We build a disposable blood test that a bench reader scans from above. We need its base: a white plastic microfluidic chip, open on top. Our assay line then adds dried reagents, a clear film, a filter and a welded cover, all cut or moulded to suit the chip.

1. Volume and price: 1,000,000 a year, used once. Aim for 8 cents each, ready for our line.
2. Reader: the chip slides into a slot 55 mm deep. The guides take an edge 28 mm wide and 1 mm thick, and jam if it bows by more than 0.4 mm. The end stop pushes back with up to 10 N.
3. Handling: users pinch the part left outside the slot with 5 N, and must see where to hold it.
4. Pouch and waste: at most 100 mm long, 5 mm high and 3 g.
5. Sample: 75 to 80 microlitres of blood, pipetted from above. It must flow without pump or power, and stop by itself.
6. Filter: 0.5 mm sheet, four fifths open when squeezed. It must be squeezed by 10 to 30%, and blood must travel at least 9 mm along it.
7. Reading lane: 2.5 mm wide and 0.06 mm deep, within 0.01 mm, with at least 40 mm of it flat inside the reader over an even white ground. At least 10 microlitres of plasma must pass beyond it. Our clear film is 0.075 mm thick, and water meets it at 30 degrees.
8. Shelf life: it must still draw the sample after a year in a sealed pouch.
9. Cover: the chip must locate it without a fixture and refuse it back to front. Placing it pushes sideways with up to 5 N.
10. Cleanliness: users wipe the edges with ethanol. Nothing may wash off into the sample.
11. Maker: a clean-room plastics moulder, whose tools open in one direction without side-actions. There is no labour for painting, or for trimming beyond one cut.

# The design

## What the blood has to do

The dose is 75 to 80 microlitres, and everything that draws liquid must together take less than 75, or the lane may not fill.

- Lane: 55 mm long x 2.5 x 0.06 = 8 microlitres.
- Waste: I allow 12, above the 10 asked. At 0.06 mm deep that needs 200 mm², in two vented slots beside the lane.
- Filter: a seat of 46 microlitres, four fifths open, takes 37.

The total is 57, so at least 18 stay behind the filter. Flow ends when the waste is full.

The mechanical loads are a 5 N pinch, a 5 N sideways push from the cover and 10 N at the reader's stop.

## Who sets the 0.06 mm

This choice shapes the whole chip. A groove moulded 0.06 deep and closed by a flat film would need its depth held within 0.01. The closest I would ask of this tool between two neighbouring faces is 0.02, a third of the gap.

So the chip has no groove. The film sits on a die-cut adhesive spacer 0.06 thick, held within 0.005, and a slot in the spacer is the lane. The film follows the floor, so the chip's own heights and bow don't change the gap.

| Choice | Taken | Rejected, and why |
|---|---|---|
| Lane depth | Spacer under the film | Moulded groove: an error of 0.02 is a third of the depth |
| Filter seat | Raised, open toward the lane | Sunk in the platform: a 0.4 wall parts filter from lane, and any fitting gap there is a trench nearly seven times the lane's depth |
| Body | Hollow below, 1 mm wall | Solid: about 4.4 g against 3 allowed, and a 2.2 section cools about five times as slowly |
| Material | White medical PP | COC costs several times as much per kilogram; acrylic can craze under ethanol |
| Wetting | Oxygen plasma | A surfactant coat can wash into the sample; bare PP draws less than half as hard |

## From filter down to lane

The chip is a 1 mm flange with a flat platform about 82.6 x 21.4 mm at its foot, whose top is 1.2 above the flange. Toward the tail a thin rim rises another 1.2 and encloses the well on three sides. Liquid can leave only toward the nose.

Inside the rim the floor falls all the way:

- **Shelf**, 0.2 below the rim, where the blood lands.
- **Step** of 0.2, which stops the filter's rear edge.
- **Filter seat**, about 11 mm long and 0.4 below the rim. The cover rests on the rim and squeezes the 0.5 sheet by a fifth.
- **Ramp**, 30 degrees, down 0.8 to the platform.

The ramp has R2 at crest and foot, so the film can follow it and no sharp edge pins the meniscus. No wall stands ahead of the filter, so film and spacer can butt against it.

The well narrows toward the nose. Its floor is 7.3 mm wide at the outlet, which guides a film tongue 7 wide: the lane plus 2.25 of bond on each side.

With the cover on the rim at 3.4 mm, the film on the platform lies 3.4 − 2.2 − 0.135 = 1.07 below it, so the cover doesn't rub it.

## Suction on a fresh and an old chip

Suction is surface tension times the sum of the two cosines, over the gap. I take 0.06 N/m and the film at 30 degrees.

- Fresh, chip at 40 degrees: 0.06 x (0.87 + 0.77) / 0.00006 = 1.6 kPa.
- Aged, at 60 degrees: 1.4 kPa.
- Untreated PP, near 102 degrees: 0.7 kPa.

I therefore specify 40 degrees when fresh and no more than 60 at the end of shelf life.

## Holding it and pushing it home

The flange is 90 x 28 mm and 1 thick, as the guides need. Two shallow notches, 21.5 long and 1.3 deep, show where to pinch. They start 56.6 mm from the nose, so they stay outside the 55 mm slot.

A 5 N pinch acts 2 mm below the middle of the seat's floor. Over a fingertip 10 wide that gives 5 x 2 / (10 x 1² / 6) = 6 MPa. PP yields near 30.

The push is a buckling case. The section through the platform has a second moment of about 11.3 mm⁴, and 67 mm lie between pinch and nose. With the nose guided, the limit is π² x 1300 x 11.3 / 67.3² = 32 N. With the nose free it is a quarter of that, 8 N.

## Placing the cover

Four tabs on the platform's edges locate the cover sideways. They stand 2 mm above the platform and 0.8 above the rim, so they catch the cover before it reaches the filter. Lead-ins of 0.35 x 0.7 guide it on.

A side tab is 3.85 x 1.25 at its root. A 5 N push at the top gives 5 x 2 / (3.85 x 1.25² / 6) = 10 MPa, and I estimate 15 at the R0.3 root. The corner tabs follow the platform's rounded corners and have about two thirds of that section modulus. If one takes the whole push, it sees about 15 MPa, and perhaps 22 at its root.

A lug 5 wide on the nose locates the cover lengthwise. Three ribs at the tail span about 7.8 mm, so a cover pocket cut for the lug won't go over them back to front.

The weld on the flange collapses until the cover meets the rim. The seat's depth below the rim therefore sets the squeeze.

## Moulding a floor without marks

| Piece | Count | Material | Process |
|---|---|---|---|
| Base plate | 1 | Medical PP, white masterbatch | Injection moulding in a polished two-plate tool, then oxygen plasma |

At a million a year a mould is the plain choice, and the shape has to suit it:

- The polished cavity forms every wetted face, without release agent, which would spoil the surface.
- The core forms the hollow and carries the ejectors, so their marks stay underneath.
- The hollow follows platform, ramp and seat, which keeps those floors near 1 mm. It has no ribs, because they would sink the floor above.
- Outer walls have 2 degrees of draft and the rim 20. Nothing is undercut, so the tool needs no side-action.
- One gate in the tail's edge keeps the scar off the wetted faces and the sliding edges. Melt runs about 90 mm straight along the plate.

The white is in the resin, so there is no paint. Nothing is bought in for the chip itself. The assay line must buy the die-cut spacer, which the 8 cents leaves out.

## From press to pouch

1. Mould the plate and cut off the gate.
2. Check flatness, width and seat depth.
3. Wash in deionised water, dry and treat with plasma. Test each lot with a water drop.
4. Lay it in its tray, well up, with nothing touching the platform.

The assay line then spots reagents, rolls on the film with its spacer, seats the filter and welds the cover.

## Check against the brief

1. **Price:** not costed. One piece, 2.5 g of PP, a tool without side-actions and no paint all serve it, but the moulder must price resin, moulding, washing, plasma and tray before release.
2. **Reader:** edge 28 wide and 1 thick, met. The 10 N push is met by working (32 N), but only in the guides. Bow under 0.4 is to be tested; it is the chief moulding risk, so the warp must be worked out before the tool is cut.
3. **Pinch:** met, about 6 MPa, with the notches outside the slot.
4. **Size and mass:** met by the bare chip. 90 mm long, 4.2 high over the tabs; 2.8 cm³ x 0.9 = 2.5 g. If the limits cover the finished test, only 0.5 g is left for cover, film and filter; the buyer must say which is meant.
5. **Sample:** 57 of 75 microlitres drawn, so the budget is met. Flow and self-stopping are to be tested.
6. **Filter:** travel of about 11 mm, met. Squeeze is 20%, or 16 to 24% if the seat holds ±0.02; that is to be proved on first shots.
7. **Lane:** 0.06 ± 0.005 by the spacer and 46 mm flat inside the reader, met. The waste has room for 12 microlitres. Whether the filter yields that much plasma beyond the lane's 8, how well the film stays down on the ramp, and how even the white ground reads, are to be tested.
8. **Shelf life:** to be tested. The limit is 60 degrees after a year.
9. **Cover:** located and keyed, met. The weakest tabs, at the corners, see about 15 MPa, perhaps 22 at the root, against a yield near 30: met by working.
10. **Cleanliness:** PP stands ethanol and carries no coating; wash-off is to be tested.
11. **Maker:** met for the tool and the trim, with one gate to cut. Plasma treatment is an extra step, and its recipe is to be tested.

Three weak spots stay open until the buyer answers:

- The shelf holds only 28 microlitres, so the cover's inlet must hold the rest of the dose, up to 52, while the filter soaks. Can the cover be sized for that?
- The weld land narrows at the notches to 1.95 mm, of which 1.47 is flat. Does the line's weld fit there? If not, the notches must be shallower.
- The bare chip can buckle at 8 N if its nose is free, so it shouldn't be pushed outside the guides. Do they hold the nose all the way to the stop?

design.py (build123d, millimetres) builds the pieces and their assembly, and ends with product, the parts list, where each made piece names the folder of its shop programs. Its other words: bodies: what moves as one, the first standing still; order: each copy with the way it comes from, and how far; part_of: the larger machine; yearly: how many are made in a year; spec: the ratings, loads, sizes and flows of such a product; tolerances: datums, sizes and fits that matter, by piece.

FILE: design.py
"""Base plate of a capillary microfluidic test chip: one moulding in white medical PP, activated so that it wets.

The dose falls on the shelf, soaks lengthwise through the filter, and leaves it as plasma at the ramp's crest.
From there it runs in the lane: a slot in the adhesive spacer of a clear film, which the assay line rolls
on to ramp and platform. The film follows the floor, so the spacer alone sets the gap, and no moulded
depth meters the sample. A PP cover, with an inlet over the shelf and a window over the lane, comes last.
"""
from math import radians, tan

from build123d import *


WALL, DRAFT, EDGE_R, ROOT_R = 1.0, 2, 0.25, 0.3

# Flange: takes the cover's weld and runs in the reader's guides, at the maker's own sizes
LENGTH, WIDTH, CORNER_R = 90, 28, 4.5
NOTCH_X, NOTCH_R, NOTCH_DEPTH = 22.3, 45, 1.3

# Platform: the floor of the lane and of the waste beside it; its round nose is cut blunt
DECK_NOSE, DECK_TAIL, DECK_WIDTH, DECK_TOP = -40.5, 42.2, 21.5, 2.2
DECK_NOSE_CUT, DECK_CORNER_R = 0.5, 2.5

# Well: a thin rim, the cover's only seat, round the shelf (wide half) and the filter seat (narrow half).
# The floor falls all the way from shelf to platform, and the rim runs on beside the ramp as its side walls.
WELL_FRONT, WELL_REAR, WELL_NARROW, WELL_WIDE, WELL_CHAMFER = 16.6, 41.3, 10.3, 17, 2.5
RIM_TOP, RIM_LAND, RIM_SLOPE, RIM_RUN_OUT, STEP_X = 3.4, 0.5, 20, 1.5, 30
SHELF_DEPTH, FLOOR_R = 0.2, 0.15  # open to the air under the inlet
SEAT_DEPTH = 0.4  # the cover squeezes filter stock of 0.5 by a fifth
RAMP_FOOT, RAMP_SLOPE = 17.2, 30
RAMP_R = 2  # at crest and foot: the film follows, and no edge pins the meniscus

# Tabs, nose lug and tail ribs that locate the cover
TAB_THICK, TAB_TOP, TAB_R = 1.4, 4.2, 0.6
LEAD_IN, LEAD_IN_HEIGHT = 0.35, 0.7  # on both long edges of each tab
SIDE_TAB_X, SIDE_TAB_LENGTH, CORNER_TAB_X = -23, 4, 37.3
LUG_LENGTH, LUG_WIDTH, LUG_TOP = 1.5, 5, 1.6
TAIL_RIBS, TAIL_RIB_PITCH, TAIL_RIB_WIDTH = 3, 3.4, 1.1

# The wetted faces leave the plasma at the first angle, and keep within the second through their shelf life
FRESH_ANGLE, AGED_ANGLE = 40, 60  # with water

# Lane: under 0.075 COC film, wettable to 30 degrees, on a polyolefin adhesive spacer; on an aged plate it draws 1.4 kPa
LANE_START, LANE_END, LANE_WIDTH, LANE_GAP = 19, -36, 2.5, 0.06  # it starts at the filter's front edge

SEAT_FLOOR = RIM_TOP - SEAT_DEPTH
RAMP_CREST = RAMP_FOOT + (SEAT_FLOOR - DECK_TOP) / tan(radians(RAMP_SLOPE))
RIM_INSET = RIM_LAND + (RIM_TOP - DECK_TOP) * tan(radians(RIM_SLOPE))
FROM_LEFT, FROM_RIGHT = (Align.MIN, Align.CENTER), (Align.MAX, Align.CENTER)


def level(part, z):
    """The flat faces of a part at height z."""
    return part.faces().filter_by(Plane.XY).filter_by(lambda face: abs(face.center().Z - z) < 0.001)


def deck_outline():
    nose_centre = DECK_NOSE - DECK_NOSE_CUT + DECK_WIDTH / 2
    with BuildSketch() as outline:
        with Locations((nose_centre, 0)):
            Circle(DECK_WIDTH / 2)
            Rectangle(DECK_TAIL - nose_centre, DECK_WIDTH, align=FROM_LEFT)
        fillet(outline.vertices().group_by(Axis.X)[-1], DECK_CORNER_R)
        split(bisect_by=Plane.YZ.offset(DECK_NOSE))
        fillet(outline.vertices().group_by(Axis.X)[0], DECK_CORNER_R)
    return outline.sketch


def well_outline(lead=0):
    """The foot of the rim; lead carries its tapered sides on past the outlet."""
    shoulder = WELL_REAR - WELL_CHAMFER
    taper = (WELL_WIDE - WELL_NARROW) / 2 / (shoulder - WELL_FRONT)
    side = [(WELL_FRONT - lead, WELL_NARROW / 2 - lead * taper), (shoulder, WELL_WIDE / 2), (WELL_REAR, WELL_WIDE / 2 - WELL_CHAMFER)]
    with BuildSketch() as outline:
        Polygon(*[(x, -y) for x, y in side], *reversed(side), align=None)
    return outline.sketch


def above_floor():
    """The room over platform, ramp and filter seat, across the whole plate."""
    with BuildPart() as room:
        with BuildSketch(Plane.XZ) as profile:
            Polygon((0, DECK_TOP), (RAMP_FOOT, DECK_TOP), (RAMP_CREST, SEAT_FLOOR), (LENGTH / 2, SEAT_FLOOR),
                    (LENGTH / 2, RIM_TOP + WALL), (0, RIM_TOP + WALL), align=None)
            fillet(profile.vertices().sort_by(Axis.X)[2:4], RAMP_R)
        extrude(amount=WIDTH / 2, both=True)
    return room.part


def posts(outline, top, ground, ground_top):
    """Drafted posts of that outline, blended into the ground on whose edge they stand."""
    with BuildPart() as part:
        extrude(ground, ground_top, taper=DRAFT)
        extrude(outline, top, taper=DRAFT)
        footprint = Pos(Z=ground_top) * outline
        fillet(level(part, ground_top).edges().filter_by(lambda edge: footprint.distance_to(edge @ 0.5) < 0.001), ROOT_R)
        with BuildSketch():
            offset(outline, ROOT_R, kind=Kind.INTERSECTION)
        extrude(amount=top, taper=DRAFT, mode=Mode.INTERSECT)
    return part.part


def make_base_plate():
    deck, well, open_well, room = deck_outline(), well_outline(), well_outline(lead=3 * WALL), above_floor()
    blank = Rectangle(LENGTH, WIDTH)
    with BuildPart() as plate:
        # Flange with two finger notches
        with BuildSketch():
            RectangleRounded(LENGTH, WIDTH, CORNER_R)
            with Locations((NOTCH_X, 0)), GridLocations(0, WIDTH + 2 * (NOTCH_R - NOTCH_DEPTH), 1, 2):
                Circle(NOTCH_R, mode=Mode.SUBTRACT)
        extrude(amount=WALL)
        draft(plate.faces() - plate.faces().filter_by(Plane.XY), Plane.XY, DRAFT)
        fillet(level(plate, WALL).edges(), EDGE_R)

        # Platform, blended at its top and its foot
        extrude(deck, DECK_TOP, taper=DRAFT)
        fillet(level(plate, DECK_TOP).edges() + level(plate, WALL)[0].inner_wires()[0].edges(), EDGE_R)

        # Rim of the well, which runs out toward the nose
        with BuildSketch(Plane.XY.offset(DECK_TOP)):
            add(well)
        extrude(amount=RIM_TOP - DECK_TOP, taper=RIM_SLOPE)
        with BuildSketch(Plane.XZ):
            Polygon((WELL_FRONT, DECK_TOP), (WELL_FRONT + RIM_RUN_OUT, RIM_TOP), (WELL_FRONT, RIM_TOP), align=None)
        extrude(amount=WELL_NARROW / 2, both=True, mode=Mode.SUBTRACT)
        fillet(level(plate, DECK_TOP)[0].inner_wires()[0].edges(), EDGE_R)

        # Shelf
        with BuildSketch(Plane.XY.offset(RIM_TOP)):
            offset(open_well, -RIM_INSET, kind=Kind.INTERSECTION)
        shelf = extrude(amount=-SHELF_DEPTH, taper=RIM_SLOPE, mode=Mode.PRIVATE)
        add(shelf.fillet(FLOOR_R, level(shelf, RIM_TOP - SHELF_DEPTH).edges()), mode=Mode.SUBTRACT)

        # Filter seat ahead of the step, and its ramp down to the platform
        with BuildSketch(Plane.XY.offset(RIM_TOP)):
            offset(open_well, -RIM_INSET, kind=Kind.INTERSECTION)
            split(bisect_by=Plane.YZ.offset(STEP_X), keep=Keep.BOTTOM)
        seat = extrude(amount=-RIM_TOP, taper=RIM_SLOPE, mode=Mode.PRIVATE) & room
        walls = seat.faces().filter_by(lambda face: face.bounding_box().max.Z > RIM_TOP - 0.001)
        corners = [edge for edge in (seat.faces() - walls).edges() if edge in walls.edges()]
        add(seat.fillet(FLOOR_R, corners), mode=Mode.SUBTRACT)

        # Side tabs, and corner tabs that run half-way round the platform's corners
        bend_x, bend_y = DECK_TAIL - DECK_CORNER_R, DECK_WIDTH / 2 - DECK_CORNER_R
        with BuildSketch(mode=Mode.PRIVATE) as tabs:
            Polygon((CORNER_TAB_X, bend_y), (bend_x, bend_y), (DECK_TAIL, DECK_WIDTH / 2), (CORNER_TAB_X, DECK_WIDTH / 2), align=None)
            with Locations((SIDE_TAB_X, DECK_WIDTH / 2)):
                Rectangle(SIDE_TAB_LENGTH, 2 * TAB_THICK)
            add(deck - offset(deck, -TAB_THICK, mode=Mode.PRIVATE), mode=Mode.INTERSECT)
        far_tabs = posts(tabs.sketch, TAB_TOP, deck, DECK_TOP)
        add(far_tabs)
        mirror(far_tabs, about=Plane.XZ)
        for top in level(plate, TAB_TOP):
            chamfer(top.edges().filter_by(lambda edge: edge.length > TAB_THICK), LEAD_IN, LEAD_IN_HEIGHT, reference=top)
        fillet(level(plate, TAB_TOP).edges().filter_by(lambda edge: edge.length < TAB_THICK / 2), TAB_R)

        # Nose lug and tail ribs
        with BuildSketch(mode=Mode.PRIVATE) as lugs:
            with Locations((-LENGTH / 2, 0)):
                Rectangle(LUG_LENGTH, LUG_WIDTH, align=FROM_LEFT)
            with Locations((LENGTH / 2, 0)), GridLocations(0, TAIL_RIB_PITCH, 1, TAIL_RIBS):
                Rectangle(LENGTH / 2 - DECK_TAIL + WALL, TAIL_RIB_WIDTH, align=FROM_RIGHT)
        for lug in posts(lugs.sketch, LUG_TOP, blank, WALL).solids():
            add(lug.fillet(EDGE_R, level(lug, LUG_TOP).edges()))

        # Hollow that keeps the wall even under platform, ramp and well; no rib sinks the wetted floor
        for outline, top in ((deck, DECK_TOP), (open_well, SEAT_FLOOR)):
            with BuildSketch():
                offset(outline, -2 * WALL, kind=Kind.INTERSECTION)
                offset(amount=WALL)
            hollow = extrude(amount=top - WALL, taper=DRAFT, mode=Mode.PRIVATE)
            add(hollow.fillet(EDGE_R, level(hollow, top - WALL).edges()) - Pos(Z=-WALL) * room, mode=Mode.SUBTRACT)
    return plate.part


if __name__ == "__main__":
    assembly = Compound(children=[
        Location((0, 0, 0)) * make_base_plate(),  # Base plate-1
    ])

PLATE, GRAMS = "Base plate-1", 2.5
WEIGHT = round(GRAMS * 9.81 / 1000, 3)
PINCH = [NOTCH_X, NOTCH_DEPTH - WIDTH / 2, WALL / 2]
SHELF = [(STEP_X + WELL_REAR) / 2, 0, RIM_TOP - SHELF_DEPTH]
SEAT = [(LANE_START + STEP_X) / 2, 0, SEAT_FLOOR]
TAB_FLANKS = [[x, side * (DECK_WIDTH / 2 - RIM_TOP * tan(radians(DRAFT))), RIM_TOP] for x in (SIDE_TAB_X, CORNER_TAB_X + WALL) for side in (1, -1)]

product = {
    "name": "Microfluidic chip base plate",
    "part_of": "capillary test cartridge",  # reagents, film, filter and cover are fitted later, on the assay line
    "yearly": 1000000,
    "pieces": {"Base plate": {"folder": "base_plate", "material": "PP medical", "finish": "white plastic"}},  # white by masterbatch
    "bodies": {"plate": [PLATE]},
    "order": [{"put": [PLATE]}],
    # Places are plus or minus, from the rim, with the plate held flat in its nest
    "tolerances": {"Base plate": {
        "datums": [[WELL_REAR - RIM_INSET + RIM_LAND / 2, 0, RIM_TOP], [0, WIDTH / 2, WALL / 2], [-LENGTH / 2, LUG_WIDTH, WALL / 2]],
        "features": [
            {"at": SEAT, "place": 0.02, "ra": 0.4},  # cut in the same steel as the rim: the filter is squeezed 16 to 24%
            {"at": [0, 0, DECK_TOP], "place": 0.15, "ra": 0.4},  # the film follows it
            {"at": [STEP_X, (WIDTH + DECK_WIDTH) / 4, WALL], "place": 0.15},  # the weld collapses until the cover meets the rim
            *[{"at": at, "place": 0.15} for at in TAB_FLANKS],
        ],
    }},
    "spec": {
        "size": [LENGTH, WIDTH, TAB_TOP],
        "grams": GRAMS,
        "mates": [],  # film, filter, cover and reader have the maker's own sizes
        "wetted": [PLATE],
        "contact_angle_deg": {"fresh": FRESH_ANGLE, "end of shelf life": AGED_ANGLE},
        "lane": {"width": LANE_WIDTH, "gap": LANE_GAP, "gap_tolerance": 0.005},
        # Flow stops when the vented waste is full; the rest of the dose stays on the shelf
        "microlitres": {"dose": [75, 80], "filter": 37, "lane": round((LANE_START - LANE_END) * LANE_WIDTH * LANE_GAP), "waste": 12},
        "meets": ["water", "ethanol"],
        "range_c": [15, 40],
        "use": "hand-held",
        "drop_mm": 1000,
        "loads": [
            {"on": PLATE, "newtons": 5, "way": [0, 1, 0], "at": PINCH},
            {"on": PLATE, "newtons": 5, "way": [0, 1, 0], "at": [SIDE_TAB_X, (TAB_THICK - DECK_WIDTH) / 2, TAB_TOP]},
            {"on": PLATE, "newtons": 10, "way": [1, 0, 0], "at": [-LENGTH / 2, 0, WALL / 2]},  # at the reader's stop, with the flange in its guides
        ],
        "acts": [
            {"act": "lift", "mate": "bench", "from": 0, "to": 30, "grip": PLATE, "at": PINCH,
             "by": ["weight"], "curve": [[0, 0], [1, WEIGHT], [30, WEIGHT]], "source": "worked"},
            {"act": "set down", "mate": "bench", "from": 30, "to": 0, "grip": PLATE, "at": PINCH,
             "by": ["weight"], "curve": [[30, -WEIGHT], [1, -WEIGHT], [0, 0]], "source": "worked"},
            {"act": "dose the well", "mate": "tip 200", "from": 0, "to": 20, "hold": PLATE, "at": SHELF,
             "by": ["nothing: the tip stops 1 to 2 above the inlet"], "curve": [[0, 0], [20, 0]], "source": "usual practice"},
            {"act": "push into reader", "mate": "reader slot", "from": 0, "to": 55, "grip": PLATE, "at": PINCH,
             "by": ["the reader's sprung guides", "the reader's end stop"], "curve": [[0, 0], [5, 3], [8, 2], [54, 2], [55, 10]], "source": "estimated, usual 2 to 10 N"},
            {"act": "pull from reader", "mate": "reader slot", "from": 55, "to": 0, "grip": PLATE, "at": PINCH,
             "by": ["the reader's sprung guides"], "curve": [[55, 3], [53, 2], [5, 2], [0, 0]], "source": "estimated, usual 2 to 10 N"},
        ],
    },
}
